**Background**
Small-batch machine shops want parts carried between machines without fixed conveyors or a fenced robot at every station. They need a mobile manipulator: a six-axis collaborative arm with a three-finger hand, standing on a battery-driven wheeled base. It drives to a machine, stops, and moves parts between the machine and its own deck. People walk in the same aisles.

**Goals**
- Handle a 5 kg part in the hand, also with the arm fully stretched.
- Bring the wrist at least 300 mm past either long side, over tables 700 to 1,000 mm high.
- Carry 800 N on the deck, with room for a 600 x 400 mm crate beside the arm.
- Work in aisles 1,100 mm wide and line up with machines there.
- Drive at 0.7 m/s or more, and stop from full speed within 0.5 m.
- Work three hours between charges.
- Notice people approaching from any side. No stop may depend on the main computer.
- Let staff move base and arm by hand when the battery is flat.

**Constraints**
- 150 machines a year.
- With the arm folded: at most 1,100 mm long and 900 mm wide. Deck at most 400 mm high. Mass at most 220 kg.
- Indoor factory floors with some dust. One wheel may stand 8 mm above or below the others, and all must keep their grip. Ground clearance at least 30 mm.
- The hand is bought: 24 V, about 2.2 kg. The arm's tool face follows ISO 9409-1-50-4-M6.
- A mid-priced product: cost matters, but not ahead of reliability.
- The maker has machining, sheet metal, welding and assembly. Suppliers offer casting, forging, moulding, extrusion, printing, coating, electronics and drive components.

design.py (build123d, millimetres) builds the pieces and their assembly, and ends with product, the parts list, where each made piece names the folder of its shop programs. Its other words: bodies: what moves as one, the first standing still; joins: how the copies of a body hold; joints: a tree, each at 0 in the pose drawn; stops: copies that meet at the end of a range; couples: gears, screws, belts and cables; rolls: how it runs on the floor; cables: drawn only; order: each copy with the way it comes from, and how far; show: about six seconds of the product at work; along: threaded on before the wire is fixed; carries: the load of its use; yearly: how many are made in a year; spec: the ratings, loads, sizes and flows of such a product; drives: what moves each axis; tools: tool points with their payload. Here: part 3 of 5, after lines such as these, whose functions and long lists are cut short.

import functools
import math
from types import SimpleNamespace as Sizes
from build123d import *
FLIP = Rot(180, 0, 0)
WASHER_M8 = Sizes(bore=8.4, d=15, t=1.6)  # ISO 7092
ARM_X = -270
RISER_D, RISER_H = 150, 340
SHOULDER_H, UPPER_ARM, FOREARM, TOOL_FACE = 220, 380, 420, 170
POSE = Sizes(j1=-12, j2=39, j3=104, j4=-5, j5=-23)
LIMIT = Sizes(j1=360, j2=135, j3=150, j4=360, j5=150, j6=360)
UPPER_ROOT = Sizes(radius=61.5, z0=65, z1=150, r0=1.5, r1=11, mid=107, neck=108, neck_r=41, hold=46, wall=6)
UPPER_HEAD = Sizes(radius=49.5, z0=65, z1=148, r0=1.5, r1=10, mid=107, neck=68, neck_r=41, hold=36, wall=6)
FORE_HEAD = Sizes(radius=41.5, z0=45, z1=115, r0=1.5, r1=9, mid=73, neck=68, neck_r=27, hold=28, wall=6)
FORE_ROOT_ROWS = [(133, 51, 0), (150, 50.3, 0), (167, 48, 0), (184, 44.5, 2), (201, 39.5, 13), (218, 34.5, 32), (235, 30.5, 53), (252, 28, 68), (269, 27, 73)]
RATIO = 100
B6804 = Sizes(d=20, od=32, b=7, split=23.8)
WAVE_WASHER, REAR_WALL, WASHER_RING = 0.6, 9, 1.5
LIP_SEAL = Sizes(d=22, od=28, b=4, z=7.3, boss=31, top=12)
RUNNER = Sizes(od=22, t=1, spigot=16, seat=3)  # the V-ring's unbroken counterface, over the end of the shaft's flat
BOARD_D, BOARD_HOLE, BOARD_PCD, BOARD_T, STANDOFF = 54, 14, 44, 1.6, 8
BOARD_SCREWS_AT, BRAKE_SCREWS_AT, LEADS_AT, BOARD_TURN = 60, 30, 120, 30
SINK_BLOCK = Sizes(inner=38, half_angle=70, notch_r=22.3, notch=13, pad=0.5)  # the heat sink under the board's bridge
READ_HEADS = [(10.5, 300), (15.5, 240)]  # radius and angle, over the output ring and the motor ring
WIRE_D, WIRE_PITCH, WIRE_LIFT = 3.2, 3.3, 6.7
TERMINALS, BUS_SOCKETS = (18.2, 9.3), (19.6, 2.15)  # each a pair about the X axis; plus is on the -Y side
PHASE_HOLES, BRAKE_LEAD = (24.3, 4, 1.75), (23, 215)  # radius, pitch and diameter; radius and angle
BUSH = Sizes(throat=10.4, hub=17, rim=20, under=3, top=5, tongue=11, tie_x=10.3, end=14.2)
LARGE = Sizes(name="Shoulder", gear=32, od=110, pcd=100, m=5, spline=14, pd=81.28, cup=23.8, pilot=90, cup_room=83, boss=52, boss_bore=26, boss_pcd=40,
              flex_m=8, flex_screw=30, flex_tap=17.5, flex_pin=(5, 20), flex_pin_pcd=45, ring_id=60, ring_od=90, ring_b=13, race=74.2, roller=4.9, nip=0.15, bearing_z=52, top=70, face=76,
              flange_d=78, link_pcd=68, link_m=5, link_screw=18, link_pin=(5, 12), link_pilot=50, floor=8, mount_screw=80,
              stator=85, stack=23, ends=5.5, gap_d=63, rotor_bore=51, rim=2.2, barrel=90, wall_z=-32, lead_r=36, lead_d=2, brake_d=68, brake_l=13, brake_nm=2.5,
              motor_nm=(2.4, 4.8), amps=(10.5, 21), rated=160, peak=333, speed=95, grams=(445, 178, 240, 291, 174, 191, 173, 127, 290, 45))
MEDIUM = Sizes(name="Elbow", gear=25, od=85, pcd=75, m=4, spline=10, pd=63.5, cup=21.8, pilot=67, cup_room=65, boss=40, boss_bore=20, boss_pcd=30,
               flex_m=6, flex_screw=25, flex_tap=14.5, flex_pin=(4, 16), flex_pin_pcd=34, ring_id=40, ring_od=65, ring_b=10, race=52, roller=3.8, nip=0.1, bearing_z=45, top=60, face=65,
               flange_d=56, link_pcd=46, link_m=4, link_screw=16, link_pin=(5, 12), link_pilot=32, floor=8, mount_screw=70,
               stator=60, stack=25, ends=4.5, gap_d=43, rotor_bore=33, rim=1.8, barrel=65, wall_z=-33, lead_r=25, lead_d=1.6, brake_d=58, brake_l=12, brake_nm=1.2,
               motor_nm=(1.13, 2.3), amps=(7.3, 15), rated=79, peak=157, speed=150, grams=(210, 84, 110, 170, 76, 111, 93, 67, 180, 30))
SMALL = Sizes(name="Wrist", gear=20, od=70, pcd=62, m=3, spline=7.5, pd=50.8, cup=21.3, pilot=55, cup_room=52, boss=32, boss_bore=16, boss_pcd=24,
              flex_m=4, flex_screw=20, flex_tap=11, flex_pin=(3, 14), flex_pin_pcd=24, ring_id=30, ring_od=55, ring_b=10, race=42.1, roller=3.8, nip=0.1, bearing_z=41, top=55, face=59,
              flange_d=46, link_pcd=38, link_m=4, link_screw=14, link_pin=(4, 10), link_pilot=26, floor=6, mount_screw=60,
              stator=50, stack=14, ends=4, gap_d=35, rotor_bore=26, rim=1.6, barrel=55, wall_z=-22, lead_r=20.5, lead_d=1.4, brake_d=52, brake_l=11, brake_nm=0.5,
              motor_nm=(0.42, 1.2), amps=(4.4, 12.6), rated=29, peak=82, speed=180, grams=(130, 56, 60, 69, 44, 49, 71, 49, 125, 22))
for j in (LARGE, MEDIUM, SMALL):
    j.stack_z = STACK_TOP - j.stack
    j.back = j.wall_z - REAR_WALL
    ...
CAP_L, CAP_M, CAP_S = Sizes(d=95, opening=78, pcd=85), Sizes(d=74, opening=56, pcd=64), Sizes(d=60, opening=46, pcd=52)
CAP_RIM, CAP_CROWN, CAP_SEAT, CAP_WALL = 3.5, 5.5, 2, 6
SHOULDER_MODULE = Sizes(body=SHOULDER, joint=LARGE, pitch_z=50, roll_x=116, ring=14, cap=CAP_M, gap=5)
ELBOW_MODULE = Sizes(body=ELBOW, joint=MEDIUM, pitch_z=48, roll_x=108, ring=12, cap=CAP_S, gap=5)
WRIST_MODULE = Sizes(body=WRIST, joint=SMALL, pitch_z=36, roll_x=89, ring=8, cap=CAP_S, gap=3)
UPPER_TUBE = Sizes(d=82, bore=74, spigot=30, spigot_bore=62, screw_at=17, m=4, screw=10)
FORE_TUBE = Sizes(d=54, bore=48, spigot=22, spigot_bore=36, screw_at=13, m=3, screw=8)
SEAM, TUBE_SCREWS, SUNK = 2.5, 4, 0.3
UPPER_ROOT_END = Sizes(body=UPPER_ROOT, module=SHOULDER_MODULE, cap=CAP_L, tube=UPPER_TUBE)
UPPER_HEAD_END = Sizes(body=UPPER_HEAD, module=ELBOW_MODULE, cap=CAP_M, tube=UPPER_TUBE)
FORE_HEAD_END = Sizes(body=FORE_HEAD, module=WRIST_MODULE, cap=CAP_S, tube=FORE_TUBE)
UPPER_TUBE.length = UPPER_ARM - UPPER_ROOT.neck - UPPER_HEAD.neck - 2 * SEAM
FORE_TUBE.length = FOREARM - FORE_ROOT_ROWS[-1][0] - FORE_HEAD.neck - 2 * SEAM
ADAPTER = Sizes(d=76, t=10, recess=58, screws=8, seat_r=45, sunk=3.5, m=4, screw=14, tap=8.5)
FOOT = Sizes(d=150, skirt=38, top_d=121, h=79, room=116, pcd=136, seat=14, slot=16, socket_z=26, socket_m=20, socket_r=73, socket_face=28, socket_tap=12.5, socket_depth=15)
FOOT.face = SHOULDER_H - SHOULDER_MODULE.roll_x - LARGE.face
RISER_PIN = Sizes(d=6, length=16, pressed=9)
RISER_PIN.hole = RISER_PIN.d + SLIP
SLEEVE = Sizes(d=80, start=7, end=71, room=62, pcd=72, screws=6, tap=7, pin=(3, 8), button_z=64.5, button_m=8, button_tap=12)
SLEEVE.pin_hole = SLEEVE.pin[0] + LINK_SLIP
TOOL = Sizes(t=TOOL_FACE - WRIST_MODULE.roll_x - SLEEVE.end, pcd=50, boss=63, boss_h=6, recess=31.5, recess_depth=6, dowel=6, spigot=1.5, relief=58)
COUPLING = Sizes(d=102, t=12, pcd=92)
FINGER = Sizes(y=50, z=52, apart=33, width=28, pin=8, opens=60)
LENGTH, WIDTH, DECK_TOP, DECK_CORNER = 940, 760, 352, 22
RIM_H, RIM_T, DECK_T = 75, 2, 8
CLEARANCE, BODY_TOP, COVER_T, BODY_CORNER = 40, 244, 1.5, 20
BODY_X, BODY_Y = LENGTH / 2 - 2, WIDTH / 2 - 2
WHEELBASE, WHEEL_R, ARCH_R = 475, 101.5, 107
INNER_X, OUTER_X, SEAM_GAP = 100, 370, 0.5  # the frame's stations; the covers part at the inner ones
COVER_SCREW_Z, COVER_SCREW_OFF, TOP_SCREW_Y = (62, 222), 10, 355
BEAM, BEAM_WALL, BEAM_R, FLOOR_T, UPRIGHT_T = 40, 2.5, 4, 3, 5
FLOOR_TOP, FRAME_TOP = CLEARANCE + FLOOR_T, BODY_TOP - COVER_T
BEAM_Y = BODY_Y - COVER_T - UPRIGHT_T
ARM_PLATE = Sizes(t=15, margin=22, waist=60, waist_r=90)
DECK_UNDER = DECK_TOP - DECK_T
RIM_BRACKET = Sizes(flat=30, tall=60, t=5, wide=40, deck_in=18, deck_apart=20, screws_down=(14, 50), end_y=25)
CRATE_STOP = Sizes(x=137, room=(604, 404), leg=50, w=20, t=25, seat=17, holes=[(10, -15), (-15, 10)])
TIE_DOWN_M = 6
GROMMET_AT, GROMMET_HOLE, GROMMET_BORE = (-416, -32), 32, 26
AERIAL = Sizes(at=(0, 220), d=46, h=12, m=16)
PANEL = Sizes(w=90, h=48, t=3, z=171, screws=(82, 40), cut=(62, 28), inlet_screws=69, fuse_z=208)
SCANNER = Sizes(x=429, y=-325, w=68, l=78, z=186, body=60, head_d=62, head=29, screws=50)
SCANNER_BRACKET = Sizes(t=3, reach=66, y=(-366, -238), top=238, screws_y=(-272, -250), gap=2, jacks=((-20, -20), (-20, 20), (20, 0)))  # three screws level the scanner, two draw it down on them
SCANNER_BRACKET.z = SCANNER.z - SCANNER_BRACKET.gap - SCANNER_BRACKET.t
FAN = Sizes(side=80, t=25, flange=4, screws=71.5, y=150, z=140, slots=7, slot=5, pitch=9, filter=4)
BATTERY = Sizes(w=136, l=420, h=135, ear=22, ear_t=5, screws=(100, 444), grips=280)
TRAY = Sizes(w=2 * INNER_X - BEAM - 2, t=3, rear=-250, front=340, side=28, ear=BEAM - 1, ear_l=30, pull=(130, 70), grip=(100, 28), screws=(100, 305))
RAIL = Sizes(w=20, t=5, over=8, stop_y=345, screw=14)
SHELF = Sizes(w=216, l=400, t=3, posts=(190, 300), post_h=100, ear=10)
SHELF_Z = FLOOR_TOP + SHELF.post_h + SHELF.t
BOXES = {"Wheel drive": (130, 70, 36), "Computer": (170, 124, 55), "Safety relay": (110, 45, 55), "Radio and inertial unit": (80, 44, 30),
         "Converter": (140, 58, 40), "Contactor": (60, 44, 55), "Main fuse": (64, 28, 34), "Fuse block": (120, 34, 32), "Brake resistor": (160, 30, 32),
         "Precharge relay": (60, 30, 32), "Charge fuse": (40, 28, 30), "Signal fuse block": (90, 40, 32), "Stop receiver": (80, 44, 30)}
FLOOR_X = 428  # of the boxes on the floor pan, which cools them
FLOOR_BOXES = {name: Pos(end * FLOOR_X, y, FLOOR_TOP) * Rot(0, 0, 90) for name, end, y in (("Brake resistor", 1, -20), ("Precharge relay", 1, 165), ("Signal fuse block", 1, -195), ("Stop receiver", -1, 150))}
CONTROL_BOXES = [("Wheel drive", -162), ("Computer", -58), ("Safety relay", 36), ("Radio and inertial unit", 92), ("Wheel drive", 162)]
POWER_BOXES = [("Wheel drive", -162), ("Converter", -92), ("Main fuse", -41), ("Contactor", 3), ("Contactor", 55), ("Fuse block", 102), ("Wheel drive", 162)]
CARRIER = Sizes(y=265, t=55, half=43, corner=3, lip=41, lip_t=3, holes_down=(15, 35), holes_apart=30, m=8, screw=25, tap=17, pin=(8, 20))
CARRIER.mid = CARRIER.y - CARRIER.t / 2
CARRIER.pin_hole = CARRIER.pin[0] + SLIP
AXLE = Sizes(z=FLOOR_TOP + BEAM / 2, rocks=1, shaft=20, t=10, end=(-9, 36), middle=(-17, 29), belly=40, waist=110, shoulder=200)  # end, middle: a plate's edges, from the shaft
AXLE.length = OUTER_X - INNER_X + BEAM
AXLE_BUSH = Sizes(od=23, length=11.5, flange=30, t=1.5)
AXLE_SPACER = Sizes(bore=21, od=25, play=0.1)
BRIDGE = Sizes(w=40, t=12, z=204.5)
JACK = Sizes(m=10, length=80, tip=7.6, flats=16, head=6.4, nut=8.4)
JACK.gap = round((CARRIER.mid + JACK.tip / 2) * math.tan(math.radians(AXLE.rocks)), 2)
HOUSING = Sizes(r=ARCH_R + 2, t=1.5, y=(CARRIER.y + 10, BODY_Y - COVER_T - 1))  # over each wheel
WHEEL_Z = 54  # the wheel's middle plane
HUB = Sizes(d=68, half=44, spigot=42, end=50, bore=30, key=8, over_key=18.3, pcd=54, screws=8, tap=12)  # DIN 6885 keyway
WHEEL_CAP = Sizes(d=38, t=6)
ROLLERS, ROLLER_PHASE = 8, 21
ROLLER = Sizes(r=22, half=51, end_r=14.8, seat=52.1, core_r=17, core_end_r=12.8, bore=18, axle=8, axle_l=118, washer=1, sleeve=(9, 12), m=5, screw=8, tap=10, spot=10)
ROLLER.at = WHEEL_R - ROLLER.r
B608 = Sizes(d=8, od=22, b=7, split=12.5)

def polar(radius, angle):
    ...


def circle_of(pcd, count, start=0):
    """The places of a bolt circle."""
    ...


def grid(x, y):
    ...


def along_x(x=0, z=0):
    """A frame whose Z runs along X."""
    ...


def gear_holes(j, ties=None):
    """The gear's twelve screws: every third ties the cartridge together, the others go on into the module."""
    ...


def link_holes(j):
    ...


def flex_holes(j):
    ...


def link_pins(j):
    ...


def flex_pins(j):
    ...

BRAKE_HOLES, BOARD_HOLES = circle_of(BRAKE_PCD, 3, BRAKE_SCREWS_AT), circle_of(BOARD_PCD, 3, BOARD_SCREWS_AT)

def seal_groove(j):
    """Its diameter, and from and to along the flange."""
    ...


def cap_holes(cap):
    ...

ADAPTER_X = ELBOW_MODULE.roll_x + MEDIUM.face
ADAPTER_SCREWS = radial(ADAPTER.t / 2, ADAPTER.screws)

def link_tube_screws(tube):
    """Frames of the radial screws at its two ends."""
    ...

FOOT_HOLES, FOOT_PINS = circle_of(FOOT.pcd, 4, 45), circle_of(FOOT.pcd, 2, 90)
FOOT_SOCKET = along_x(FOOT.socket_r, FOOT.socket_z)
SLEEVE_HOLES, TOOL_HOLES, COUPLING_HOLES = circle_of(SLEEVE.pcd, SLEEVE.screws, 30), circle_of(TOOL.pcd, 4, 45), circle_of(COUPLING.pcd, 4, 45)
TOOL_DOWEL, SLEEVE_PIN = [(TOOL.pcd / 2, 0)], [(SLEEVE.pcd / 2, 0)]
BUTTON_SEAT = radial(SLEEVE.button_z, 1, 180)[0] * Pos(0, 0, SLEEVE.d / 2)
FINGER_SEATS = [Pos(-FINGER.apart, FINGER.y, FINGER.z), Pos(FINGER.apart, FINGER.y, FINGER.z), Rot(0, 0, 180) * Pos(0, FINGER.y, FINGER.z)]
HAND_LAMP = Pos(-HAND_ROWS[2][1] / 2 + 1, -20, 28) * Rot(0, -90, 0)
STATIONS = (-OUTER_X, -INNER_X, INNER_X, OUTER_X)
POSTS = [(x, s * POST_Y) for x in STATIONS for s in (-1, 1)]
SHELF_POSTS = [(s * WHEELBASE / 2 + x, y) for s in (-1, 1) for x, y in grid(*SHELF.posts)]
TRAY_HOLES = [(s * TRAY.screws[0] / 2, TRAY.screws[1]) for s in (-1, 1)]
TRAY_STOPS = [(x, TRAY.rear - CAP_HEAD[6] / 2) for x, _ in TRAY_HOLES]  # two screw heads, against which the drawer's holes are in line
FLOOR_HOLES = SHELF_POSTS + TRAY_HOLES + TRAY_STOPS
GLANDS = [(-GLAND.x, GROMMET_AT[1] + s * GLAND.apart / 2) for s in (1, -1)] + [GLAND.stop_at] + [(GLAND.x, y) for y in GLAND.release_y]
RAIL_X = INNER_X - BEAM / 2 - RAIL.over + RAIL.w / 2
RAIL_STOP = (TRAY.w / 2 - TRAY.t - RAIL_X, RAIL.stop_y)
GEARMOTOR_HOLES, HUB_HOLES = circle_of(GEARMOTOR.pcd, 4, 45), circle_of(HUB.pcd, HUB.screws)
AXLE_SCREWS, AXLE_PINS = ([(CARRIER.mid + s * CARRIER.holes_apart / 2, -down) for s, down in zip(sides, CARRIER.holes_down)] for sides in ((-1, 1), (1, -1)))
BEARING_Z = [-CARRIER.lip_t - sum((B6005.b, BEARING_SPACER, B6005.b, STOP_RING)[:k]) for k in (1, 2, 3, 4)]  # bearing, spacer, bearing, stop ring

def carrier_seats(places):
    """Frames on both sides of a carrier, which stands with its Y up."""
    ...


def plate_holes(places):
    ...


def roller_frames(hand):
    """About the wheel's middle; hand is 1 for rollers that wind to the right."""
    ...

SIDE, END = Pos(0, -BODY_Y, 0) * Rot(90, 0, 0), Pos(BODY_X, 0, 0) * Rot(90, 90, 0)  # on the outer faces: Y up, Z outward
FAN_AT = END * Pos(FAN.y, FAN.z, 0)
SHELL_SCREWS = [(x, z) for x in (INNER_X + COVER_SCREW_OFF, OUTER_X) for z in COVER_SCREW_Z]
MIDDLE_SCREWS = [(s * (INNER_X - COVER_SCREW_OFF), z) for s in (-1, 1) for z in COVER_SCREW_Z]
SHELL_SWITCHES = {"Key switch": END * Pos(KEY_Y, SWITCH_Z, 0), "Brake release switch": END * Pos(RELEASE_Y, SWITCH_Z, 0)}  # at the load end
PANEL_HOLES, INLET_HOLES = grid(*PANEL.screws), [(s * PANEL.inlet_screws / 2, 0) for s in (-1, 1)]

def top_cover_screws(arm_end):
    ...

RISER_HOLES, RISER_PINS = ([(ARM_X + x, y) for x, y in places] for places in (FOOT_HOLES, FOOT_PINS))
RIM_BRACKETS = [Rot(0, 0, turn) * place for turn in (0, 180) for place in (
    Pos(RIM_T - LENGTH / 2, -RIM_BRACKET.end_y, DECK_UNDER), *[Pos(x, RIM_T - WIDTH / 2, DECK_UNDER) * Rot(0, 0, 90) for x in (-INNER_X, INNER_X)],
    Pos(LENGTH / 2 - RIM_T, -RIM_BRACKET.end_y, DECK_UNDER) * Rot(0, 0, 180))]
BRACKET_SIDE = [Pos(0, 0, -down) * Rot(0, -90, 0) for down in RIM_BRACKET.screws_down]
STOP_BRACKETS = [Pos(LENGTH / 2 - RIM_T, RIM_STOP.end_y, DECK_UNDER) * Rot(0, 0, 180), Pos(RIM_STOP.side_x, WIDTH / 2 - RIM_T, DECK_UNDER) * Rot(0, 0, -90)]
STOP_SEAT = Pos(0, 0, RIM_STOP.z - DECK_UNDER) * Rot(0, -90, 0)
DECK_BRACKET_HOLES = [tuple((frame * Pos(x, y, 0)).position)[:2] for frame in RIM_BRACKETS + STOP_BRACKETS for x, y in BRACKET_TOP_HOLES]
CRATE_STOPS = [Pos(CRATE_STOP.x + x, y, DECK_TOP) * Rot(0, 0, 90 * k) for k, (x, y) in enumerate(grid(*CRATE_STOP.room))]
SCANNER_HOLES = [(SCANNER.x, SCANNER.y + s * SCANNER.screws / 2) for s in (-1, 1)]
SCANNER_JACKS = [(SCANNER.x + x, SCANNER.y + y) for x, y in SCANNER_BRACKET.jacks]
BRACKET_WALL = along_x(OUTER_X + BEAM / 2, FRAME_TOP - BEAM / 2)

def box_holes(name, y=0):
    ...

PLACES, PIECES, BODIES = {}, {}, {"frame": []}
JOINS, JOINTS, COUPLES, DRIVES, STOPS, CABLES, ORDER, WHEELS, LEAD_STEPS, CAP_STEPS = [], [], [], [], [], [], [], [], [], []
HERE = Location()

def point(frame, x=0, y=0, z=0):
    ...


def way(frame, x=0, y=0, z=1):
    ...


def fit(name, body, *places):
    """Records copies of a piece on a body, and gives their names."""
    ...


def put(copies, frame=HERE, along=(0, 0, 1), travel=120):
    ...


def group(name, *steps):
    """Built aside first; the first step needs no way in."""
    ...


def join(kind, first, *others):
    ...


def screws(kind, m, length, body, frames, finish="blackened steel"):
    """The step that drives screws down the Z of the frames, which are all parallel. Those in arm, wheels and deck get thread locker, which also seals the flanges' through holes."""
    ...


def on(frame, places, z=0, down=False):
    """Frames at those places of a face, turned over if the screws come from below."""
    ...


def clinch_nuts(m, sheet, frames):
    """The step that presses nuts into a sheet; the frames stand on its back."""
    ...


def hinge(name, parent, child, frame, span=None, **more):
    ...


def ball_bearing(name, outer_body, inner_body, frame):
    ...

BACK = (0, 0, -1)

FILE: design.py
def cartridge(axis, j, at, case, output, output_is_child, span, on_bench):
    """One joint: motor, brake, gear, output bearing, encoders and drive board. It is built aside, and changed, as a unit. on_bench: it gets its harness lead there."""
    rotor, size, out = axis + " rotor", j.name + " ", OUTPUT_AT[axis]
    part = lambda name, body: fit(size + name, body, out if body == output else at)
    housing, stator, windings, shield = (part(name, case) for name in ("motor housing", "stator", "windings", "motor shield"))
    shaft, magnets, wave, disc = (part(name, rotor) for name in ("motor shaft", "rotor", "wave generator", "brake disc"))
    clip = fit("Motor circlip", rotor, at * Pos(0, 0, j.spline_top))
    front = ball_bearing("Motor bearing", case, rotor, at)
    rear = ball_bearing("Motor bearing", case, rotor, at * Pos(0, 0, j.wall_z - B6804.b))
    spline, brake, head, race, clamp = (part(name, case) for name in ("circular spline", "brake body", "bearing housing", "output bearing outer ring", "clamp ring"))
    flange, inner, hub, flex, tube = (part(name, output) for name in ("output flange", "output bearing inner ring", "clamp disc", "flexspline", "cable tube"))
    seal = fit(size + "output seal", output, at * Pos(0, 0, sum(seal_groove(j)[1:]) / 2))
    lip_seal, v_ring = fit("Motor shaft seal", case, at * Pos(0, 0, LIP_SEAL.z)), fit("Cable tube seal", output, at * Pos(0, 0, j.shaft_z[1] + RUNNER.t))
    runner = fit("Seal runner", rotor, at * Pos(0, 0, j.shaft_z[1]))
    inner_pins = fit(size + "flexspline dowel", output, *on(out, flex_pins(j), j.boss_face))
    outer_pins = fit(size + "link dowel", output, *on(out, link_pins(j), j.face - j.link_pin[1] / 2))
    washer = fit(size + "flexspline washer", output, out * Pos(0, 0, j.boss_face - WASHER_RING))
    grommet = fit("Harness grommet", output, out * Pos(0, 0, j.grommet_z))
    steady = fit("Tube bearing", rotor, at * Pos(0, 0, j.shaft_z[0]))  # centres the output ring
    motor_ring, output_ring = fit("Motor encoder ring", rotor, at * Pos(0, 0, j.brake_z)), fit("Output encoder ring", output, at * Pos(0, 0, j.brake_z))
    board = fit("Drive board", case, at * Pos(0, 0, j.board_z) * Rot(0, 0, BOARD_TURN) * FLIP)
    heads = fit("Encoder read head", case, *[at * Rot(0, 0, angle) * Pos(r, 0, j.board_z) for r, angle in READ_HEADS])
    board_face, under_bridge = at * Pos(0, 0, j.board_z - BOARD_T) * FLIP, at * Rot(0, 0, LEADS_AT) * Pos(0, 0, j.brake_z) * FLIP
    bush, tie = fit("Cable bush", case, board_face), fit("Cable tie", case, board_face)
    sink, pad = fit("Heat sink", case, under_bridge), fit("Thermal pad", case, under_bridge * Pos(0, 0, STANDOFF - SINK_BLOCK.pad))
    join("glue", stator, housing)
    join("glue", shaft, magnets, wave, runner)  # retaining compound takes up the play on the flat, and seals it
    join("press", shaft, front[1], rear[1], steady, motor_ring)
    join("press", flange, inner, inner_pins, outer_pins, grommet)
    join("press", shield, lip_seal)
    join("press", tube, output_ring, v_ring)
    join("snap", clip, shaft)
    join("glue", rear[0], housing)  # bonded under the wave washer's preload
    join("glue", tube, flange)
    join("glue", bush, board)
    join("glue", pad, sink)
    join("tie", tie, bush)
    join("solder", board, heads)
    rotor_group = group(axis + " rotor", shaft, put(steady, at, BACK, 20), put(magnets, at, travel=70), put(front[0] + front[1], at, travel=40), put(rear[0] + rear[1], at, BACK, 40))
    output_group = group(axis + " output", flange, put(inner_pins, at, BACK, 20), put(outer_pins, at, travel=20), put(seal, at, travel=20), put(tube, at, BACK, 40))
    gear_head = group(axis + " gear head", head, put(race + inner, at, travel=30), put(output_group, at, travel=170), put(clamp, at, travel=30), put(hub, at, BACK, 140), put(flex, at, BACK, 130),
                      put(washer, at, BACK, 130), screws("ISO4762", j.flex_m, j.flex_screw, output, on(out, flex_holes(j), j.boss_face - WASHER_RING, True)), put(v_ring, at, BACK, 110))
    # The motor's three leads are soldered into the board. A pitch joint's harness lead is threaded once the arm stands, and is gripped and tied through its two cap openings
    grips = [put(grommet, at, travel=15), {"put": tie, "in_place": "tied"}]
    LEAD_STEPS.extend([] if on_bench else grips)
    unit = group(axis + " cartridge", housing, put(stator + windings, at, travel=50), put(fit("Wave washer", case, at * Pos(0, 0, j.wall_z - B6804.b - WAVE_WASHER)), at, travel=60),
                 put(rotor_group, at, travel=80), put(group(axis + " shield", shield, put(lip_seal, at, BACK, 20)), at, travel=40), put(wave, at, travel=30), put(clip, at, travel=15), put(runner, at, travel=10),
                 put(brake + disc, at, BACK, 30), screws("ISO4762", 3, 16, case, on(at, BRAKE_HOLES, j.brake_z + 3, True)), put(motor_ring, at, BACK, 15),
                 put(spline, at, travel=30), put(gear_head, at, travel=110), screws("ISO4762", j.m, j.top, case, on(at, gear_holes(j, True), j.top)), put(output_ring, at, BACK, 15),
                 put(fit("Board standoff", case, *on(at, BOARD_HOLES[2:], j.brake_z, True)), at, BACK, 15), put(group(axis + " heat sink", sink, put(pad, at, BACK, 10)), at, BACK, 15),
                 put(group(axis + " board", board, put(heads, at, travel=10), put(bush, at, BACK, 10)), at, BACK, 20),
                 *[screws("ISO7380", 3, length, case, on(at, holes, j.board_z - BOARD_T, True)) for length, holes in ((16, BOARD_HOLES[:2]), (6, BOARD_HOLES[2:]))],
                 *(grips if on_bench else []))
    # A joint's angle counts about the cartridge's Z, whichever of its two sides moves
    hinge(axis, *((case, output) if output_is_child else (output, case)), at, span)
    hinge(rotor, case, rotor, at)
    COUPLES.append({"follows": rotor, "drive": axis, "ratio": -RATIO if output_is_child else RATIO, "between": wave + flex, "unit": True})
    DRIVES.append({"joint": axis, "by": stator + magnets, "rated": j.rated, "peak": j.peak, "speed": j.speed, "brake": True})
    return [put(unit, at, travel=100), screws("ISO4762", j.m, j.mount_screw, case, on(at, gear_holes(j, False), j.top))]


def capped(cap, name, body, at):
    """Caps go on last, once the leads behind them are joined."""
    CAP_STEPS.extend([put(fit(name, body, at), at, travel=20), screws("ISO7380", 2.5, 8, body, on(at, cap_holes(cap), CAP_SEAT))])


def pitch_seat(module, frame):
    return frame * Pos(0, 0, module.pitch_z)


def roll_seat(module, frame):
    return frame * along_x(module.roll_x)


def case_seats(module, frame):
    """Of the pitch and the roll cartridge; the first is turned so that the lead between their boards has length."""
    return pitch_seat(module, frame) * Rot(0, 0, 180), roll_seat(module, frame)


def two_joint_module(name, module, frame, cap_name, pitch, roll):
    """pitch, roll: the axis, the body on its output, whether that is the further one, and its range."""
    j, body, seats = module.joint, name.lower(), case_seats(module, frame)
    housing, ring = fit(name + " housing", body, frame), fit(name + " gap ring", body, frame * along_x(module.body.neck))
    join("glue", housing, ring)
    capped(module.cap, cap_name, body, frame * Pos(0, 0, module.body.z0) * Rot(0, 180, 0) * Rot(0, 0, 180))
    return group(body + " module", housing, *cartridge(pitch[0], j, seats[0], body, *pitch[1:], False), *cartridge(roll[0], j, seats[1], body, *roll[1:], True), put(ring, frame, (1, 0, 0), 80))


def output_screws(j, body, seat):
    """The steps that screw a link, which sits on the pilot and three dowels, to its joint."""
    under = seat * Pos(0, 0, j.face + j.floor)
    return [put(fit(j.name + " link washer", body, under), seat, travel=40), screws("ISO4762", j.link_m, j.link_screw, body, on(under, link_holes(j), WASHER_RING))]


def tubed_link(name, tube, body, first, second, spigot):
    """Two castings bonded and screwed into the ends of a tube; spigot is the frame of the first one's shoulder."""
    at = spigot * Pos(0, 0, SEAM)
    pipe = fit(name + " tube", body, at)
    rings = [fit(name + " seam ring", body, place) for place in (spigot, at * Pos(0, 0, tube.length + SEAM) * FLIP)]
    for ring, end in zip(rings, (first, second)):
        join("glue", end, ring)
    join("glue", pipe, first, second)
    head = group(name.lower() + " head", second, put(rings[1], at, BACK, 40))
    return group(name.lower(), first, put(rings[0], at, travel=40), put(pipe, at, travel=40), put(head, at, travel=40),
                 *[screws("ISO10642", tube.m, tube.screw, body, [at * screw * Pos(0, 0, tube.d / 2 - SUNK)], "white paint") for screw in link_tube_screws(tube)])


def panel_switch(name, frame, wall):
    return [put(fit(name, "frame", frame), frame, travel=60), put(fit("Switch nut", "frame", frame * Pos(0, 0, -wall - 5)), frame, BACK, 50)]


def span(limit, now=0):
    return [-limit - now, limit - now]


# ---------------------------------------------------------------- frame
BEAM_Z = (FLOOR_TOP + BEAM / 2, FRAME_TOP - BEAM / 2)
CORNERS = [(sx, sy, Location(Plane((sx * WHEELBASE / 2, sy * CARRIER.y, WHEEL_R), x_dir=(sx, 0, 0), z_dir=(0, sy, 0)))) for sx, sy in ((-1, -1), (-1, 1), (1, -1), (1, 1))]
pan = fit("Floor pan", "frame", Pos(0, 0, CLEARANCE))
lower = fit("Lower beam", "frame", *[Pos(x, 0, BEAM_Z[0]) for x in STATIONS])
upper = fit("Upper beam", "frame", *[Pos(x, 0, BEAM_Z[1]) * Rot(0, 0, 180 * (x < 0)) for x in STATIONS])
uprights = [fit("Upright", "frame", *[Pos(x, s * BEAM_Y, FLOOR_TOP) * Rot(0, 0, 90 + 90 * s) * Rot(90, 0, 0) for x in STATIONS]) for s in (-1, 1)]
bridges = fit("Axle bridge", "frame", *[Pos(sx * WHEELBASE / 2, sy * CARRIER.mid, BRIDGE.z) * Rot(0, 0, 90 - 90 * sx) for sx, sy, _ in CORNERS])
posts = fit("Short deck post", "frame", *on(HERE, POSTS[:4], FRAME_TOP)) + fit("Long deck post", "frame", *on(HERE, POSTS[4:], FRAME_TOP))
housings = fit("Wheel housing", "frame", *[Pos(sx * WHEELBASE / 2, sy * sum(HOUSING.y) / 2, WHEEL_R) for sx, sy, _ in CORNERS])
RAILS = [Pos(RAIL_X, 0, FLOOR_TOP + BEAM), Pos(-RAIL_X, 0, FLOOR_TOP + BEAM + RAIL.t) * Rot(0, 180, 0)]

rails = fit("Drawer rail", "frame", *RAILS)
join("weld", pan, lower, housings)  # MIG, stitched
join("weld", rails[:1], lower[2:3])
join("weld", rails[1:], lower[1:2])
for k in range(4):
    for beam in (lower, upper):
        join("weld", [beam[k]], [side[k] for side in uprights])
    join("weld", [upper[k]], posts[2 * k:2 * k + 2])
    join("weld", [bridges[k]], upper[:2] if k < 2 else upper[2:])
steps = [{"put": pan}, clinch_nuts(6, pan, on(HERE, FLOOR_HOLES, CLEARANCE, True)), *[clinch_nuts(4, pan, on(at, box_holes(name), -FLOOR_T, True)) for name, at in FLOOR_BOXES.items()],
         put(lower), put(rails), put(housings), put(uprights[0], along=(0, -1, 0)), put(uprights[1], along=(0, 1, 0)), put(upper), put(bridges), put(posts)]
for beam, x in zip(upper, STATIONS):
    tops = on(HERE, [p for arm_end in (True, False) for p in top_cover_screws(arm_end) if abs(p[0] - x) <= COVER_SCREW_OFF], FRAME_TOP)
    sides = on(Rot(0, 0, 180 * (x < 0)) * BRACKET_WALL, [(0, y) for y in SCANNER_BRACKET.screws_y]) * (abs(x) == OUTER_X)
    for seats in filter(None, (tops, sides)):
        nuts = fit("Rivet nut", "frame", *seats)
        join("crimp", [beam], nuts)
        steps.append(put(nuts, seats[0], travel=15))

# ---------------------------------------------------------------- wheel corners
AXLE_BODIES = {-1: "frame", 1: "rear axle"}
wheel_steps, axle_drives, axle_carriers = [], {-1: [], 1: []}, {-1: [], 1: []}
for sx, sy, at in CORNERS:
    corner = ("front " if sx < 0 else "rear ") + ("left" if sy < 0 else "right")
    beam, wheel, hand = AXLE_BODIES[sx], corner + " wheel", sx * sy
    spin, upright = at * Rot(0, 0, hand * (90 - ROLLER_PHASE)), at * Rot(0, 0, 180 * (hand > 0))
    carrier, motor = fit("Wheel carrier", beam, upright), fit("Wheel motor", beam, at)
    output, shaft, key = fit("Wheel motor shaft", wheel, spin), fit("Wheel shaft", wheel, spin), fit("Wheel key", wheel, spin)
    pins = fit("Axle dowel", beam, *[upright * seat * Pos(0, 0, -CARRIER.pin[1] / 2) for seat in carrier_seats(AXLE_PINS)])
    bearings = [ball_bearing("Wheel bearing", beam, wheel, at * Pos(0, 0, z)) for z in BEARING_Z[::2]]
    spacers = [fit(name, beam, at * Pos(0, 0, z)) for name, z in zip(("Bearing spacer", "Bearing stop ring"), BEARING_Z[1::2])]
    join("press", carrier, pins)
    clip = fit("Wheel circlip", wheel, spin * Pos(0, 0, BEARING_Z[2] - 1.2))
    join("press", shaft, bearings[0][1], bearings[1][1], key)
    join("snap", clip, shaft)
    axle_carriers[sx].append(carrier)
    # Key and wheel-side bearing are pressed on the bare shaft, which then slides through the carrier's lip. Its wheel end stands on the anvil while the second bearing is pressed on
    spindle = group(corner + " shaft", shaft, put(key, spin, (1, 0, 0), 20), put(sum(bearings[0], []), at, BACK, 60))
    axle_drives[sx].append(group(corner + " drive", carrier, put(pins[:2], upright, (-1, 0, 0), 15), put(pins[2:], upright, (1, 0, 0), 15),
                                 put(spindle, at, BACK, 170), put(spacers[0], at, BACK, 70), put(sum(bearings[1], []), at, BACK, 70), put(clip, at, BACK, 30), put(spacers[1], at, BACK, 30),
                                 put(motor + output, at, BACK, 50), screws("ISO4762", 5, 60, beam, on(at, GEARMOTOR_HOLES, -5.5))))
    hinge(wheel, beam, wheel, Pos(at.position) * Rot(-90, 0, 0))
    DRIVES.append({"joint": wheel, "by": motor + output, "rated": 22, "peak": 45, "speed": 480, "brake": True})  # after the gear's losses

    middle = spin * Pos(0, 0, WHEEL_Z)
    sides = (middle, middle * FLIP)
    hub, plates = fit("Wheel hub", wheel, middle), [fit(("Right" if hand > 0 else "Left") + " hand wheel plate", wheel, side) for side in sides]
    build, treads = [], []
    for plate, side in zip(plates, sides):
        build += [put(plate, side, travel=40), screws("ISO10642", 5, 16, wheel, on(side, HUB_HOLES, HUB.end))]
    for k, frame in enumerate(roller_frames(hand)):
        name, frame = f"{corner} roller {k + 1}", middle * frame
        core, tread = fit("Roller core", name, frame), fit("Roller tread", name, frame)
        ends = [ball_bearing("Roller bearing", name, wheel, frame * end * Pos(0, 0, ROLLER.half - B608.b)) for end in (HERE, FLIP)]
        axle, sleeve = fit("Roller axle", wheel, frame), fit("Roller sleeve", wheel, frame)
        washers = [fit("Roller washer", wheel, frame * end * Pos(0, 0, ROLLER.half)) for end in (HERE, FLIP)]
        join("overmould", tread, core)
        join("press", core, ends[0][0], ends[1][0])
        for (_, inner), washer in zip(ends, washers):
            join("glue", inner, washer)  # a drop of retaining compound keeps it on while the roller goes in
        roller = group(name, core, {"put": tread, "in_place": "poured"}, put(sum(ends[1], []), frame, BACK, 15), put(sleeve, frame, travel=100), put(sum(ends[0], []), frame, travel=15),
                       put(washers[0], frame, travel=10), put(washers[1], frame, BACK, 10))
        build += [put(roller, frame, (1, 0, 0), 60), put(axle, frame, travel=150),
                  *[screws("ISO7380", ROLLER.m, ROLLER.screw, wheel, [frame * end * Pos(0, 0, ROLLER.axle_l / 2)], "zinc steel") for end in (HERE, FLIP)]]
        hinge(name, wheel, name, frame)
        treads += tread
    WHEELS.append([wheel, *treads])
    cap = middle * Pos(0, 0, HUB.end)
    wheel_steps += [put(group(wheel, hub, *build), at, travel=130), put(fit("Wheel cap", wheel, cap), at, travel=20), screws("ISO10642", 8, 25, wheel, [cap * Pos(0, 0, WHEEL_CAP.t)], "zinc steel")]

# ---------------------------------------------------------------- axles
for sx, beam in AXLE_BODIES.items():
    name, pivot = "front axle" if sx < 0 else "rear axle", Pos(sx * WHEELBASE / 2, 0, AXLE.z)
    faces = [pivot * Rot(90, s * sx * 90, 0) * Pos(0, 0, CARRIER.half + AXLE.t) for s in (-1, 1)]  # the outsides of the inner and the outer plate
    plates = []
    for side, face in zip((" inner plate", " outer plate"), faces):
        plate, bush = fit("Axle plate", beam, face * Pos(0, 0, -AXLE.t)), fit("Axle bush", beam, face)
        join("press", plate, bush)
        plates.append(group(name + side, plate, put(bush, face, travel=15)))
    axle = group(name, plates[0], *[put(drive, faces[1]) for drive in axle_drives[sx]], put(plates[1], faces[1], travel=20),
                 *[screws("ISO4762", CARRIER.m, CARRIER.screw, beam, on(face, plate_holes(AXLE_SCREWS))) for face in faces])
    places = [(sx * WHEELBASE / 2, s * CARRIER.mid) for s in (-1, 1)]
    jacks = screws("ISO4017", JACK.m, JACK.length, "frame", on(HERE, places, WHEEL_R + CARRIER.half + JACK.length + JACK.gap * (sx > 0)))
    spacers = [copy for piece, face in zip(("Inner axle spacer", "Outer axle spacer"), faces) for copy in fit(piece, "frame", face * Pos(0, 0, AXLE_BUSH.t + AXLE_SPACER.play / 2))]
    kept = Pos(sx * OUTER_X, 0, AXLE.z)
    steps += [jacks, put(fit("Jack nut", "frame", *on(HERE, places, BRIDGE.z, True)), along=BACK, travel=70), put(axle, along=(0, 1, 0), travel=800), put(spacers, travel=250),
              put(fit("Axle shaft", "frame", kept * Rot(0, sx * 90, 0)), along=(sx, 0, 0), travel=AXLE.length + 10), screws("ISO4762", 6, 25, "frame", [kept * Pos(0, 0, BEAM / 2)])]
    if sx > 0:
        hinge(name, "frame", beam, pivot * along_x(), span(AXLE.rocks), holds_by="load")
        STOPS += [{"joint": name, "at": s * AXLE.rocks, "between": carrier + [jack]} for s, carrier, jack in zip((-1, 1), axle_carriers[sx], jacks["put"])]

# ---------------------------------------------------------------- electrics
tray = Pos(0, 0, FLOOR_TOP)
drawer, studs = fit("Battery tray", "frame", tray), fit("Battery stud", "frame", *on(tray, grid(*BATTERY.screws)))
join("press", drawer, studs)
pack = group("battery drawer", drawer, put(studs, along=BACK, travel=20), put(fit("Battery", "frame", tray * Pos(0, 0, TRAY.t))),
             put(fit("Battery nut", "frame", *on(tray, grid(*BATTERY.screws), TRAY.t + BATTERY.ear_t)), travel=15))
for name, at in FLOOR_BOXES.items():
    steps += [put(fit(name, "frame", at), along=(at.position.X / FLOOR_X, 0, 0)), screws("ISO4762", 4, 8, "frame", on(at, box_holes(name), 3))]
steps += [screws("ISO4762", 6, 8, "frame", on(tray, TRAY_STOPS)), put(pack, along=(0, 1, 0), travel=700), screws("ISO4762", 6, 10, "frame", on(tray, TRAY_HOLES, TRAY.t)),
          screws("ISO4762", 5, RAIL.screw, "frame", on(HERE, [point(rail, *RAIL_STOP)[:2] for rail in RAILS], FLOOR_TOP + BEAM + RAIL.t)),
          put(fit("Shelf post", "frame", *on(HERE, SHELF_POSTS, FLOOR_TOP)), travel=220)]
SHELVES = {"Control shelf": (Pos(-WHEELBASE / 2, 0, SHELF_Z), CONTROL_BOXES), "Power shelf": (Pos(WHEELBASE / 2, 0, SHELF_Z), POWER_BOXES)}
for name, (at, boxes) in SHELVES.items():
    plate, holes = fit(name, "frame", at), [p for box, y in boxes for p in box_holes(box, y)]
    shelf = group(name.lower(), plate, clinch_nuts(4, plate, on(at, holes, -SHELF.t, True)), put([copy for box, y in boxes for copy in fit(box, "frame", at * Pos(0, y, 0))]),
                  screws("ISO4762", 4, 8, "frame", on(at, holes, 3)))
    steps += [put(shelf, along=(at.position.X / abs(at.position.X), 0, 0), travel=360), screws("ISO4762", 6, 12, "frame", on(at, grid(*SHELF.posts)))]
ENDS = {"Load": HERE, "Arm": Rot(0, 0, 180)}
for name, end in ENDS.items():
    scanner = group(name.lower() + " end scanner", fit("Scanner bracket", "frame", end), screws("ISO4762", 4, 8, "frame", on(end, SCANNER_JACKS, SCANNER.z - 8, True)),
                    put(fit("Laser scanner", "frame", end * Pos(SCANNER.x, SCANNER.y, SCANNER.z))), screws("ISO4762", 4, 12, "frame", on(end, SCANNER_HOLES, SCANNER_BRACKET.z, True)))
    steps += [put(scanner, end, (1, 0, 0)), screws("ISO4762", 4, 12, "frame", on(end * BRACKET_WALL, [(0, y) for y in SCANNER_BRACKET.screws_y], SCANNER_BRACKET.t))]

# ---------------------------------------------------------------- covers
# Wheels and top covers go on first: the end shells and middle covers come off again by themselves
steps += wheel_steps
for name in ENDS:
    glands, aerial = [p for p in GLANDS if (p[0] < 0) == (name == "Arm")], [AERIAL.at] * (name == "Arm")
    cover = group(name.lower() + " end top cover", fit(name + " end top cover", "frame", Pos(0, 0, FRAME_TOP)),
                  put(fit("Cable gland", "frame", *on(HERE, glands, BODY_TOP)) + fit("Aerial", "frame", *on(HERE, aerial, BODY_TOP)), travel=15),
                  put(fit("Gland nut", "frame", *on(HERE, glands + aerial, FRAME_TOP, True)), along=BACK, travel=15))
    steps += [put(cover), screws("ISO7380", 4, 12, "frame", on(HERE, top_cover_screws(name == "Arm"), BODY_TOP), "zinc steel")]
for name, end in ENDS.items():
    fan = end * FAN_AT
    corners = grid(FAN.screws, FAN.screws)
    nuts = [put(fit("Fan nut", "frame", *on(fan, [p for p in corners if p[0] * s > 0], -COVER_T - FAN.filter - FAN.flange, True)), fan, (s, 0, 0), 15) for s in (-1, 1)]
    build = [put(fit("Fan filter", "frame", fan * Pos(0, 0, -COVER_T)), fan, BACK, 40), put(fit("Fan", "frame", fan * Pos(0, 0, -COVER_T - FAN.filter)), fan, BACK, 40), *nuts,
             screws("ISO7380", 4, 16, "frame", on(fan, corners), "zinc steel")]
    for switch, frame in SHELL_SWITCHES.items() if name == "Load" else ():
        build += panel_switch(switch, frame, COVER_T)
    steps.append(put(group(name.lower() + " end shell", fit(name + " end shell", "frame", end), *build), end, (1, 0, 0), 400))
    for side in (SIDE, SIDE * Pos(0, 0, -2 * BODY_Y)):
        steps.append(screws("ISO7380", 4, 8, "frame", on(end * side, SHELL_SCREWS, 0, side is not SIDE), "zinc steel"))
PANEL_AT = SIDE * Pos(0, PANEL.z, 0)
INLET_AT = PANEL_AT * Pos(0, 0, PANEL.t)
CHARGE_FUSE_AT = SIDE * Pos(0, PANEL.fuse_z, -COVER_T) * FLIP
cover = fit("Socket cover", "frame", SIDE)
socket_cover = group("socket cover", cover, clinch_nuts(3, cover, on(PANEL_AT, PANEL_HOLES, -COVER_T, True)), put(fit("Socket panel", "frame", PANEL_AT), SIDE, travel=20), screws("ISO7380", 3, 6, "frame", on(INLET_AT, PANEL_HOLES), "zinc steel"),
                     put(fit("Charge inlet", "frame", INLET_AT) + fit("Main switch", "frame", INLET_AT), SIDE, travel=50), screws("ISO7380", 3, 6, "frame", on(INLET_AT, INLET_HOLES, 3)),
                     put(fit("Charge fuse", "frame", CHARGE_FUSE_AT), SIDE, BACK, 40), screws("ISO7380", 4, 8, "frame", on(SIDE, box_holes("Charge fuse", PANEL.fuse_z)), "zinc steel"))
for cover, side in ((socket_cover, SIDE), (fit("Battery cover", "frame", ENDS["Arm"] * SIDE), ENDS["Arm"] * SIDE)):
    steps += [put(cover, side, travel=60), screws("ISO7380", 4, 8, "frame", on(side, MIDDLE_SCREWS), "zinc steel")]

# ---------------------------------------------------------------- deck
RISER_AT = Pos(ARM_X, 0, DECK_TOP)
build = [put(fit("Rim bracket", "frame", *RIM_BRACKETS) + fit("Stop bracket", "frame", *STOP_BRACKETS), along=BACK), screws("ISO10642", 5, 16, "frame", on(HERE, DECK_BRACKET_HOLES, DECK_TOP), "zinc steel")]
for k, end in enumerate(ENDS.values()):
    build.append(put(fit(("Deck rim", "Far deck rim")[k], "frame", end), end, (0, -1, 0), 400))
    build += [screws("ISO7380", 4, 8, "frame", [frame * side * Pos(0, 0, RIM_T) for side in BRACKET_SIDE]) for frame in RIM_BRACKETS[4 * k:4 * k + 4]]
for frame in STOP_BRACKETS:
    build += panel_switch("Stop button", frame * STOP_SEAT, RIM_BRACKET.t)
build += [put(fit("Crate stop", "frame", *CRATE_STOPS), travel=30),
          screws("ISO4762", TIE_DOWN_M, 25, "frame", [seat for frame in CRATE_STOPS for seat in on(frame, CRATE_STOP.holes, CRATE_STOP.seat)])]
riser = fit("Riser", "frame", RISER_AT)
pins = [fit("Riser dowel", "frame", *on(RISER_AT, FOOT_PINS, z)) for z in (RISER_PIN.pressed - RISER_PIN.length, RISER_H - RISER_PIN.pressed)]
join("press", riser, *pins)
under = Pos(0, 0, DECK_UNDER - ARM_PLATE.t)
deck = group("deck", fit("Deck plate", "frame", Pos(0, 0, DECK_UNDER)), *build, put(fit("Deck grommet", "frame", Pos(*GROMMET_AT, DECK_TOP)), travel=30),
             put(group("riser", riser, put(pins[0], along=BACK, travel=20), put(pins[1], travel=20)), travel=30), put(fit("Arm plate", "frame", under), along=BACK),
             put(fit("Washer M8", "frame", *on(under, RISER_HOLES, 0, True)), along=BACK, travel=10), screws("ISO4762", 8, 40, "frame", on(under, RISER_HOLES, -WASHER_M8.t, True)))
steps += [put(deck), screws("ISO10642", 8, 45, "frame", on(HERE, POSTS[:4], DECK_TOP), "zinc steel"), screws("ISO10642", 8, 25, "frame", on(HERE, POSTS[4:], DECK_TOP), "zinc steel")]

# ---------------------------------------------------------------- arm
FOOT_AT = RISER_AT * Pos(0, 0, RISER_H)
J2_AT = FOOT_AT * Pos(0, 0, SHOULDER_H) * Rot(0, 0, POSE.j1) * Rot(90, 0, 0)
SHOULDER_AT, UPPER_AT = J2_AT * Rot(0, 0, -90), J2_AT * Rot(0, 0, 90 + POSE.j2)
UPPER_HEAD_AT, ELBOW_AT = (UPPER_AT * Pos(UPPER_ARM, 0, 0) * Rot(0, 0, turn) for turn in (180, POSE.j3))
FORE_AT = ELBOW_AT * Rot(POSE.j4, 0, 0)
FORE_HEAD_AT, WRIST_AT = (FORE_AT * Pos(FOREARM, 0, 0) * Rot(0, 0, turn) for turn in (180, POSE.j5))
J6_AT = roll_seat(WRIST_MODULE, WRIST_AT)
TOOL_AT = J6_AT * Pos(0, 0, SLEEVE.end)
COUPLING_AT = TOOL_AT * Pos(0, 0, TOOL.t)
HAND_AT = COUPLING_AT * Pos(0, 0, COUPLING.t)
# Each output flange is turned so that its holes meet those of its link
OUTPUT_AT = {"J1": FOOT_AT * Pos(0, 0, SHOULDER_H - SHOULDER_MODULE.roll_x) * FLIP, "J2": pitch_seat(SHOULDER_MODULE, UPPER_AT), "J3": pitch_seat(ELBOW_MODULE, UPPER_HEAD_AT),
             "J4": roll_seat(ELBOW_MODULE, FORE_AT), "J5": pitch_seat(WRIST_MODULE, FORE_HEAD_AT), "J6": J6_AT}

shoulder = two_joint_module("Shoulder", SHOULDER_MODULE, SHOULDER_AT, "Medium cap", ("J2", "upper arm", True, span(LIMIT.j2, POSE.j2)), ("J1", "frame", False, span(LIMIT.j1, -POSE.j1)))
elbow = two_joint_module("Elbow", ELBOW_MODULE, ELBOW_AT, "Small cap", ("J3", "upper arm", False, span(LIMIT.j3, POSE.j3)), ("J4", "forearm", True, span(LIMIT.j4, POSE.j4)))
wrist = two_joint_module("Wrist", WRIST_MODULE, WRIST_AT, "Small cap", ("J5", "forearm", False, span(LIMIT.j5, POSE.j5)), ("J6", "flange", True, span(LIMIT.j6)))

SOCKET_AT = FOOT_AT * FOOT_SOCKET
socket, plug = fit("Arm socket", "frame", SOCKET_AT), fit("Arm plug", "frame", SOCKET_AT) + fit("Arm plug nut", "frame", SOCKET_AT)
foot = group("arm foot", shoulder, put(fit("Foot", "frame", FOOT_AT), along=BACK), *output_screws(LARGE, "frame", OUTPUT_AT["J1"]), put(socket, SOCKET_AT, travel=30), put(plug, SOCKET_AT, travel=30))
steps.append(put(foot, travel=30))
for x, y in FOOT_HOLES:  # each is swung in sideways under the shoulder
    steps += [put(fit("Washer M8", "frame", *on(FOOT_AT, [(x, y)], FOOT.seat)), along=Vector(x, y).normalized(), travel=30),
              {"put": screws("ISO4762", 8, 30, "frame", on(FOOT_AT, [(x, y)], FOOT.seat + WASHER_M8.t))["put"], "path": [[0, 0, 33], [2 * x, 2 * y, 0]]}]

upper_arm = tubed_link("Upper arm", UPPER_TUBE, "upper arm", fit("Upper arm root", "upper arm", UPPER_AT), fit("Upper arm head", "upper arm", UPPER_HEAD_AT), UPPER_AT * along_x(UPPER_ROOT.neck, UPPER_ROOT.mid))
steps += [put(upper_arm, UPPER_AT), *output_screws(LARGE, "upper arm", OUTPUT_AT["J2"]), put(elbow, ELBOW_AT, BACK), *output_screws(MEDIUM, "upper arm", OUTPUT_AT["J3"])]
capped(CAP_L, "Large cap", "upper arm", UPPER_AT * Pos(0, 0, UPPER_ROOT.z1))
capped(CAP_M, "Medium cap", "upper arm", UPPER_HEAD_AT * Pos(0, 0, UPPER_HEAD.z1))

ADAPTER_AT = FORE_AT * along_x(ADAPTER_X)
forearm = tubed_link("Forearm", FORE_TUBE, "forearm", fit("Forearm root", "forearm", FORE_AT), fit("Forearm head", "forearm", FORE_HEAD_AT), FORE_AT * along_x(*FORE_ROOT_ROWS[-1][::2]))
steps += [put(fit("Forearm adapter", "forearm", ADAPTER_AT), ADAPTER_AT, travel=20), *output_screws(MEDIUM, "forearm", OUTPUT_AT["J4"]), put(forearm, ADAPTER_AT, travel=80),
          *[screws("ISO10642", ADAPTER.m, ADAPTER.screw, "forearm", [ADAPTER_AT * screw * Pos(0, 0, ADAPTER.seat_r)], "white paint") for screw in ADAPTER_SCREWS],
          put(wrist, WRIST_AT, BACK), *output_screws(SMALL, "forearm", OUTPUT_AT["J5"])]
capped(CAP_S, "Small cap", "forearm", FORE_HEAD_AT * Pos(0, 0, FORE_HEAD.z1))

tool_flange, coupling, dowel = fit("Tool flange", "flange", TOOL_AT), fit("Hand coupling", "flange", COUPLING_AT), fit("Tool dowel", "flange", COUPLING_AT * Pos(*TOOL_DOWEL[0], -5))
sleeve, pin = fit("Wrist sleeve", "flange", J6_AT), fit("Sleeve dowel", "flange", *on(TOOL_AT, SLEEVE_PIN, -SLEEVE.pin[1] / 2))
join("press", coupling, dowel)
join("press", sleeve, pin)
hand = fit("Hand palm", "flange", HAND_AT) + fit("Hand lamp", "flange", HAND_AT * HAND_LAMP)
for k, seat in enumerate(FINGER_SEATS):
    name = f"finger {k + 1}"
    finger = fit("Hand finger", name, HAND_AT * seat)
    hand += finger + fit("Hand finger pins", name, HAND_AT * seat)
    hinge(name, "flange", name, HAND_AT * seat * Rot(0, -90, 0), [0, FINGER.opens])
    DRIVES.append({"joint": name, "by": hand[:1] + finger, "rated": 4, "peak": 6, "speed": 60, "brake": True})
steps += [put(group("wrist sleeve", sleeve, put(pin, J6_AT, travel=10)), J6_AT, travel=70), *output_screws(SMALL, "flange", J6_AT),
          put(fit("Teach button", "flange", J6_AT * BUTTON_SEAT), J6_AT * BUTTON_SEAT, travel=20),
          put(tool_flange, J6_AT, travel=20), screws("ISO10642", 3, 10, "flange", on(TOOL_AT, SLEEVE_HOLES, TOOL.t - TOOL.boss_h)), *LEAD_STEPS, *CAP_STEPS,
          put(group("hand coupling", coupling, put(dowel, J6_AT, BACK, 20)), J6_AT, travel=20), screws("ISO4762", 6, 14, "flange", on(COUPLING_AT, TOOL_HOLES, COUPLING.t - 7)),
          put(hand, J6_AT, travel=30)]
for x, y in COUPLING_HOLES:
    steps.append({"put": screws("ISO4762", 4, 20, "flange", on(COUPLING_AT, [(x, y)], 0, True))["put"], "path": [way(COUPLING_AT, 0, 0, -23), way(COUPLING_AT, 3 * x, 3 * y, 0)]})

# The charging lead is pulled before the robot moves: its plug holds the stop circuit open
steps.append(put(fit("Charge plug", "charge plug", INLET_AT), SIDE, travel=30))
JOINTS.append({"name": "charge plug", "type": "slide", "on": "frame", "moves": "charge plug", "at": point(INLET_AT), "axis": way(SIDE), "range": [0, 40], "loose": True})
ORDER += steps

# ================================================================ cables
BEND = 3.5  # radius of a laid cable's bends, in diameters
CHARGE_LEAD = 8  # diameter of 2 x 2.5 mm2 with a thin pair
RED, DARK, BLUE, VIOLET, ORANGE, GREY, YELLOW = (f"{colour} rubber" for colour in ("#b3261e", "#141414", "#6fa3cf", "#5b3a8c", "#d9701a", "#77797c", "#d8b81c"))


def add_cable(d, finish, through):
    CABLES.append({"d": d, "finish": finish, "through": [[body, [round(v, 2) for v in at], [round(v, 4) for v in heading.normalized()]] for body, at, heading in through]})


def laid(d, finish, corners, then=()):
    """Straight from corner to corner, each a body and a place, with round bends; then may hang on from the last one."""
    places = [Vector(place) for _, place in corners]
    ways = [(b - a).normalized() for a, b in zip(places, places[1:])]
    through = [(corners[0][0], places[0], ways[0])]
    for (body, _), at, before, after in zip(corners[1:], places[1:], ways, ways[1:]):
        back = BEND * d * math.tan(math.radians(before.get_angle(after)) / 2)
        through += [(body, at - before * back, before), (body, at + after * back, after)] if back > 0.5 else [(body, at, before + after)]
    add_cable(d, finish, [*through, *(then or [(corners[-1][0], places[-1], ways[-1])])])


def hung(places, first, last):
    """The points of a lead that hangs in a smooth curve, and leaves and arrives along first and last."""
    at = [Vector(place) for _, place in places]
    ways = [Vector(first), *[(b - a).normalized() + (c - b).normalized() for a, b, c in zip(at, at[1:], at[2:])], Vector(last)]
    return [(body, p, heading) for (body, _), p, heading in zip(places, at, ways)]


def of(body, *places):
    return [(body, place) for place in places]


# ---------------------------------------------------------------- in the arm
STRANDS = ((-1, RED), (0, VIOLET), (1, DARK))  # plus, signals and minus
# A link's lead is one length from board to board. Its ends, two M3 lugs 6 x 4.6 and a keyed signal plug 9.3 x 4 x 3.2, pass the links' slots (7.6 high at least) and the cable tubes one by one,
# and are made fast on the pitch boards of J2, J3 and J5, which face the modules' caps. The one line plug lies under the foot; the socket's leads get its housing once they are through the foot's wall
LINE_PLUG = Sizes(d=12, length=24, at=(12, 10))


def harness(*corners):
    """The three side by side; a corner is a body, a frame, x and z in that frame and, where they part, their pitch."""
    for side, finish in STRANDS:
        laid(WIRE_D, finish, [(body, point(frame, x, side * (*pitch, WIRE_PITCH)[0], z)) for body, frame, x, z, *pitch in corners])


def wire_level(j):
    return j.board_z - BOARD_T - WIRE_LIFT


def through_joint(axis, link, out):
    """From the board's terminals under the tie, and down the cable tube to the grommet. The 105 to 135 mm between these two grips take the twist, and have 8 mm of slack for it."""
    j, body, seat = CASES[axis]
    level, z0, z1, twist = wire_level(j), j.brake_z + 6, j.tube_z[1] - 4, (seat.inverse() * out).orientation.Z
    return [(body, seat, BUS_SOCKETS[0], level, TERMINALS[1] - 3), (body, seat, BUSH.end + 1.2, level), (body, seat, 0, level),
            *[(link if k == 4 else body, seat * Rot(0, 0, twist * k / 4), 0, z0 + (z1 - z0) * k / 4) for k in range(5)]]


def link_run(axis, end, body, frame, over, past, down, sense=1):
    """Through a joint, over the floor of a link's end, and down into its tube; sense is -1 at the link's head, which faces back."""
    frame = frame * Rot(0, 0, 90 - 90 * sense)
    return [*through_joint(axis, body, pitch_seat(end.module, frame)), (body, frame, 0, over), (body, frame, sense * past[0], past[1]), (body, frame, sense * down, end.body.mid)][::sense]


CASES = {}

for module, frame, body, axes in ((SHOULDER_MODULE, SHOULDER_AT, "shoulder", ("J2", "J1")), (ELBOW_MODULE, ELBOW_AT, "elbow", ("J3", "J4")), (WRIST_MODULE, WRIST_AT, "wrist", ("J5", "J6"))):
    j, seats = module.joint, case_seats(module, frame)
    for axis, seat in zip(axes, seats):
        CASES[axis] = j, body, seat
        leads = seat * Rot(0, 0, LEADS_AT)
        for (out, y), hole in zip(circle_of(1.2 * j.lead_d, 3), (0, 1, -1)):  # the three phases
            r, under = j.lead_r + out, (PHASE_HOLES[0], hole * PHASE_HOLES[1], j.board_z)
            turns = [(r, y, j.brake_z - 0.5)] if j.lead_r > PHASE_HOLES[0] else [(r, y, j.back - 1), (PHASE_HOLES[0] + out, y, j.brake_z)]
            laid(j.lead_d, ORANGE, of(body, *[point(leads, *place) for place in ((r, y, j.stack_z - j.ends), *turns, under)]))
        laid(1.6, GREY, of(body, *[point(seat, *polar(*BRAKE_LEAD), z) for z in (j.brake_z, j.board_z)]))
    # The roll board's second lead is screwed and plugged to the pitch board through the cap's opening
    for side, finish in STRANDS:
        first, last = (point(seat, TERMINALS[0], side * TERMINALS[1], wire_level(j)) for seat in seats)
        bow = point(frame, (module.roll_x + wire_level(j) - TERMINALS[0]) / 2, 0, module.body.z0 + CAP_WALL + 3.5 + side * WIRE_PITCH)
        ways = [Vector(b) - Vector(a) + Vector(way(frame, 0, 0, steep)) for a, b, steep in ((first, bow, -13), (bow, last, 9))]
        add_cable(WIRE_D, finish, hung(of(body, first, bow, last), *ways))
foot_z = SHOULDER_H - SHOULDER_MODULE.roll_x
harness(*through_joint("J1", "frame", OUTPUT_AT["J1"]), *[("frame", OUTPUT_AT["J1"], x, foot_z - z) for x, z in ((0, LINE_PLUG.at[1]), (44, LINE_PLUG.at[1]), (FOOT.socket_r - 10, FOOT.socket_z - 1.5))])
harness(*link_run("J2", UPPER_ROOT_END, "upper arm", UPPER_AT, 140.5, (49, 140.5), 80), *[("upper arm", UPPER_AT, x, UPPER_ROOT.mid + slack) for x, slack in ((140, 0), (185, 26), (235, -26), (275, 0))],
        *link_run("J3", UPPER_HEAD_END, "upper arm", UPPER_HEAD_AT, 131, (42, 131), 66, -1))
harness(*through_joint("J4", "forearm", OUTPUT_AT["J4"]), ("forearm", FORE_AT, 195, 0), *[("forearm", FORE_AT, x, FORE_HEAD.mid + slack) for x, slack in ((255, 0), (285, 0), (310, -17), (335, 0))],
        *link_run("J5", FORE_HEAD_END, "forearm", FORE_HEAD_AT, 111.6, (31, 105.6), 52, -1))
laid(LINE_PLUG.d, YELLOW, of("frame", *[point(FOOT_AT, LINE_PLUG.at[0] + x, 0, LINE_PLUG.at[1]) for x in (0, LINE_PLUG.length)]))
# The teach button's thin lead is sleeved to the harness's size from its plug to the grommet
level, mouth = wire_level(SMALL), SMALL.face + 2
laid(WIRE_D, GREY, of("wrist", point(J6_AT, BUS_SOCKETS[0], 0, level), point(J6_AT, z=level), point(J6_AT, z=SMALL.brake_z + 6)) + of("flange", point(J6_AT, z=mouth)))
laid(1.2, GREY, of("flange", point(J6_AT, z=mouth), point(J6_AT, z=SLEEVE.button_z + 3.2), point(J6_AT, 10 - SLEEVE.d / 2, 0, SLEEVE.button_z + 3.2)))


# ---------------------------------------------------------------- in the base
def box_terminal(name, end, side):
    length, width, _ = BOXES[name]
    return end * (length / 2 + 6), side * (width / 4 + 2), 22


def terminal(name, end, side, copy=0):
    """Of a box on a shelf: end is INNER or OUTER, side its sense along Y."""
    at = PLACES[name][copy].position
    return at + Vector(box_terminal(name, end * math.copysign(1, at.X), side))


def floor_terminal(name, end, side):
    """Of a box on the floor pan: end is its sense along Y, and side 1 the one toward -X."""
    return Vector(point(FLOOR_BOXES[name], *box_terminal(name, end, side)))


def dropped(name, end, side, z):
    """From the height z down to a terminal of a box on the floor pan."""
    at = floor_terminal(name, end, side)
    return [Vector(at.X, at.Y + end * 22, z), at + Vector(0, end * 22, 0), at]


def wire(d, finish, *places, then=()):
    laid(d, finish, of("frame", *places), then)


def lane(place, x):
    return Vector(x, place.Y, place.Z)


def looped(d, finish, a, b, x):
    wire(d, finish, a, lane(a, x), lane(b, x), b)


def rise(a, z):
    """From an inner terminal to a height that clears the battery."""
    return [a, lane(a, math.copysign(128, a.X)), (math.copysign(88, a.X), a.Y, z)]


def bridged(d, finish, a, b, z):
    wire(d, finish, *rise(a, z), *rise(b, z)[::-1])


def rearward(a, y, x):
    """From the control shelf over battery and fuse to the load end."""
    return [*rise(a, 196), (88, y, 196), (x, y, 196)]


INNER, OUTER = -1, 1
PACK_PLUGS = [Vector(x, BATTERY.l / 2 + 15, FLOOR_TOP + TRAY.t + BATTERY.h - 25) for x in (22, 2, -22)]  # plus, minus, charge
BRANCHES, BUS_MINUS, GUARD = terminal("Fuse block", INNER, 1), terminal("Fuse block", INNER, -1), terminal("Safety relay", INNER, 1)
for plug, finish, y, x, end in ((PACK_PLUGS[0], RED, 272, 100, terminal("Main fuse", INNER, -1)), (PACK_PLUGS[1], DARK, 256, 84, BUS_MINUS)):
    wire(7, finish, plug, (plug.X, y, plug.Z), (x, y, plug.Z), lane(end, x), end)
fuse_in, fuse_out = (Vector(point(CHARGE_FUSE_AT, *box_terminal("Charge fuse", end, -end))) for end in (-1, 1))
start = Vector(point(INLET_AT, -15, 0, -28))
wire(CHARGE_LEAD, DARK, start, (start.X, -295, start.Z), (-71, -295, 185), lane(fuse_in, -71), fuse_in)
wire(CHARGE_LEAD, DARK, fuse_out, lane(fuse_out, 60), (60, 290, fuse_out.Z), PACK_PLUGS[2] + Vector(0, 65, 0), PACK_PLUGS[2])
interlock = Vector(point(INLET_AT, 0, 0, -28))  # the contact that the charger's plug opens
wire(4, YELLOW, interlock, interlock + Vector(0, 60, 0), (interlock.X, -220, 196), (interlock.X, GUARD.Y, 196), *rise(GUARD, 196)[::-1])
looped(7, RED, terminal("Main fuse", OUTER, -1), terminal("Contactor", OUTER, 1), 310)
looped(7, RED, terminal("Contactor", INNER, -1), terminal("Contactor", INNER, 1, 1), 165)
looped(7, RED, terminal("Contactor", OUTER, -1, 1), terminal("Fuse block", OUTER, -1), 352)
start, end = terminal("Fuse block", OUTER, 1), floor_terminal("Brake resistor", 1, 1)
wire(5, DARK, start, lane(start, end.X), (end.X, start.Y, end.Z), end)
start, end = terminal("Contactor", OUTER, 1, 1), floor_terminal("Precharge relay", 1, 1)
wire(5, RED, start, lane(start, end.X), (end.X, end.Y + 30, start.Z), end + Vector(0, 30, 0), end)
start, end = terminal("Contactor", INNER, 1, 1), floor_terminal("Precharge relay", -1, -1)
wire(5, RED, start, lane(start, 180), (180, 80, 205), (FLOOR_X, 95, 185), (end.X, 95, end.Z), end)
down = dropped("Precharge relay", 1, -1, 196)
wire(4, YELLOW, *rearward(GUARD, 100, down[0].X), *down)
looped(4, RED, terminal("Main fuse", OUTER, 1), terminal("Converter", OUTER, -1), 335)
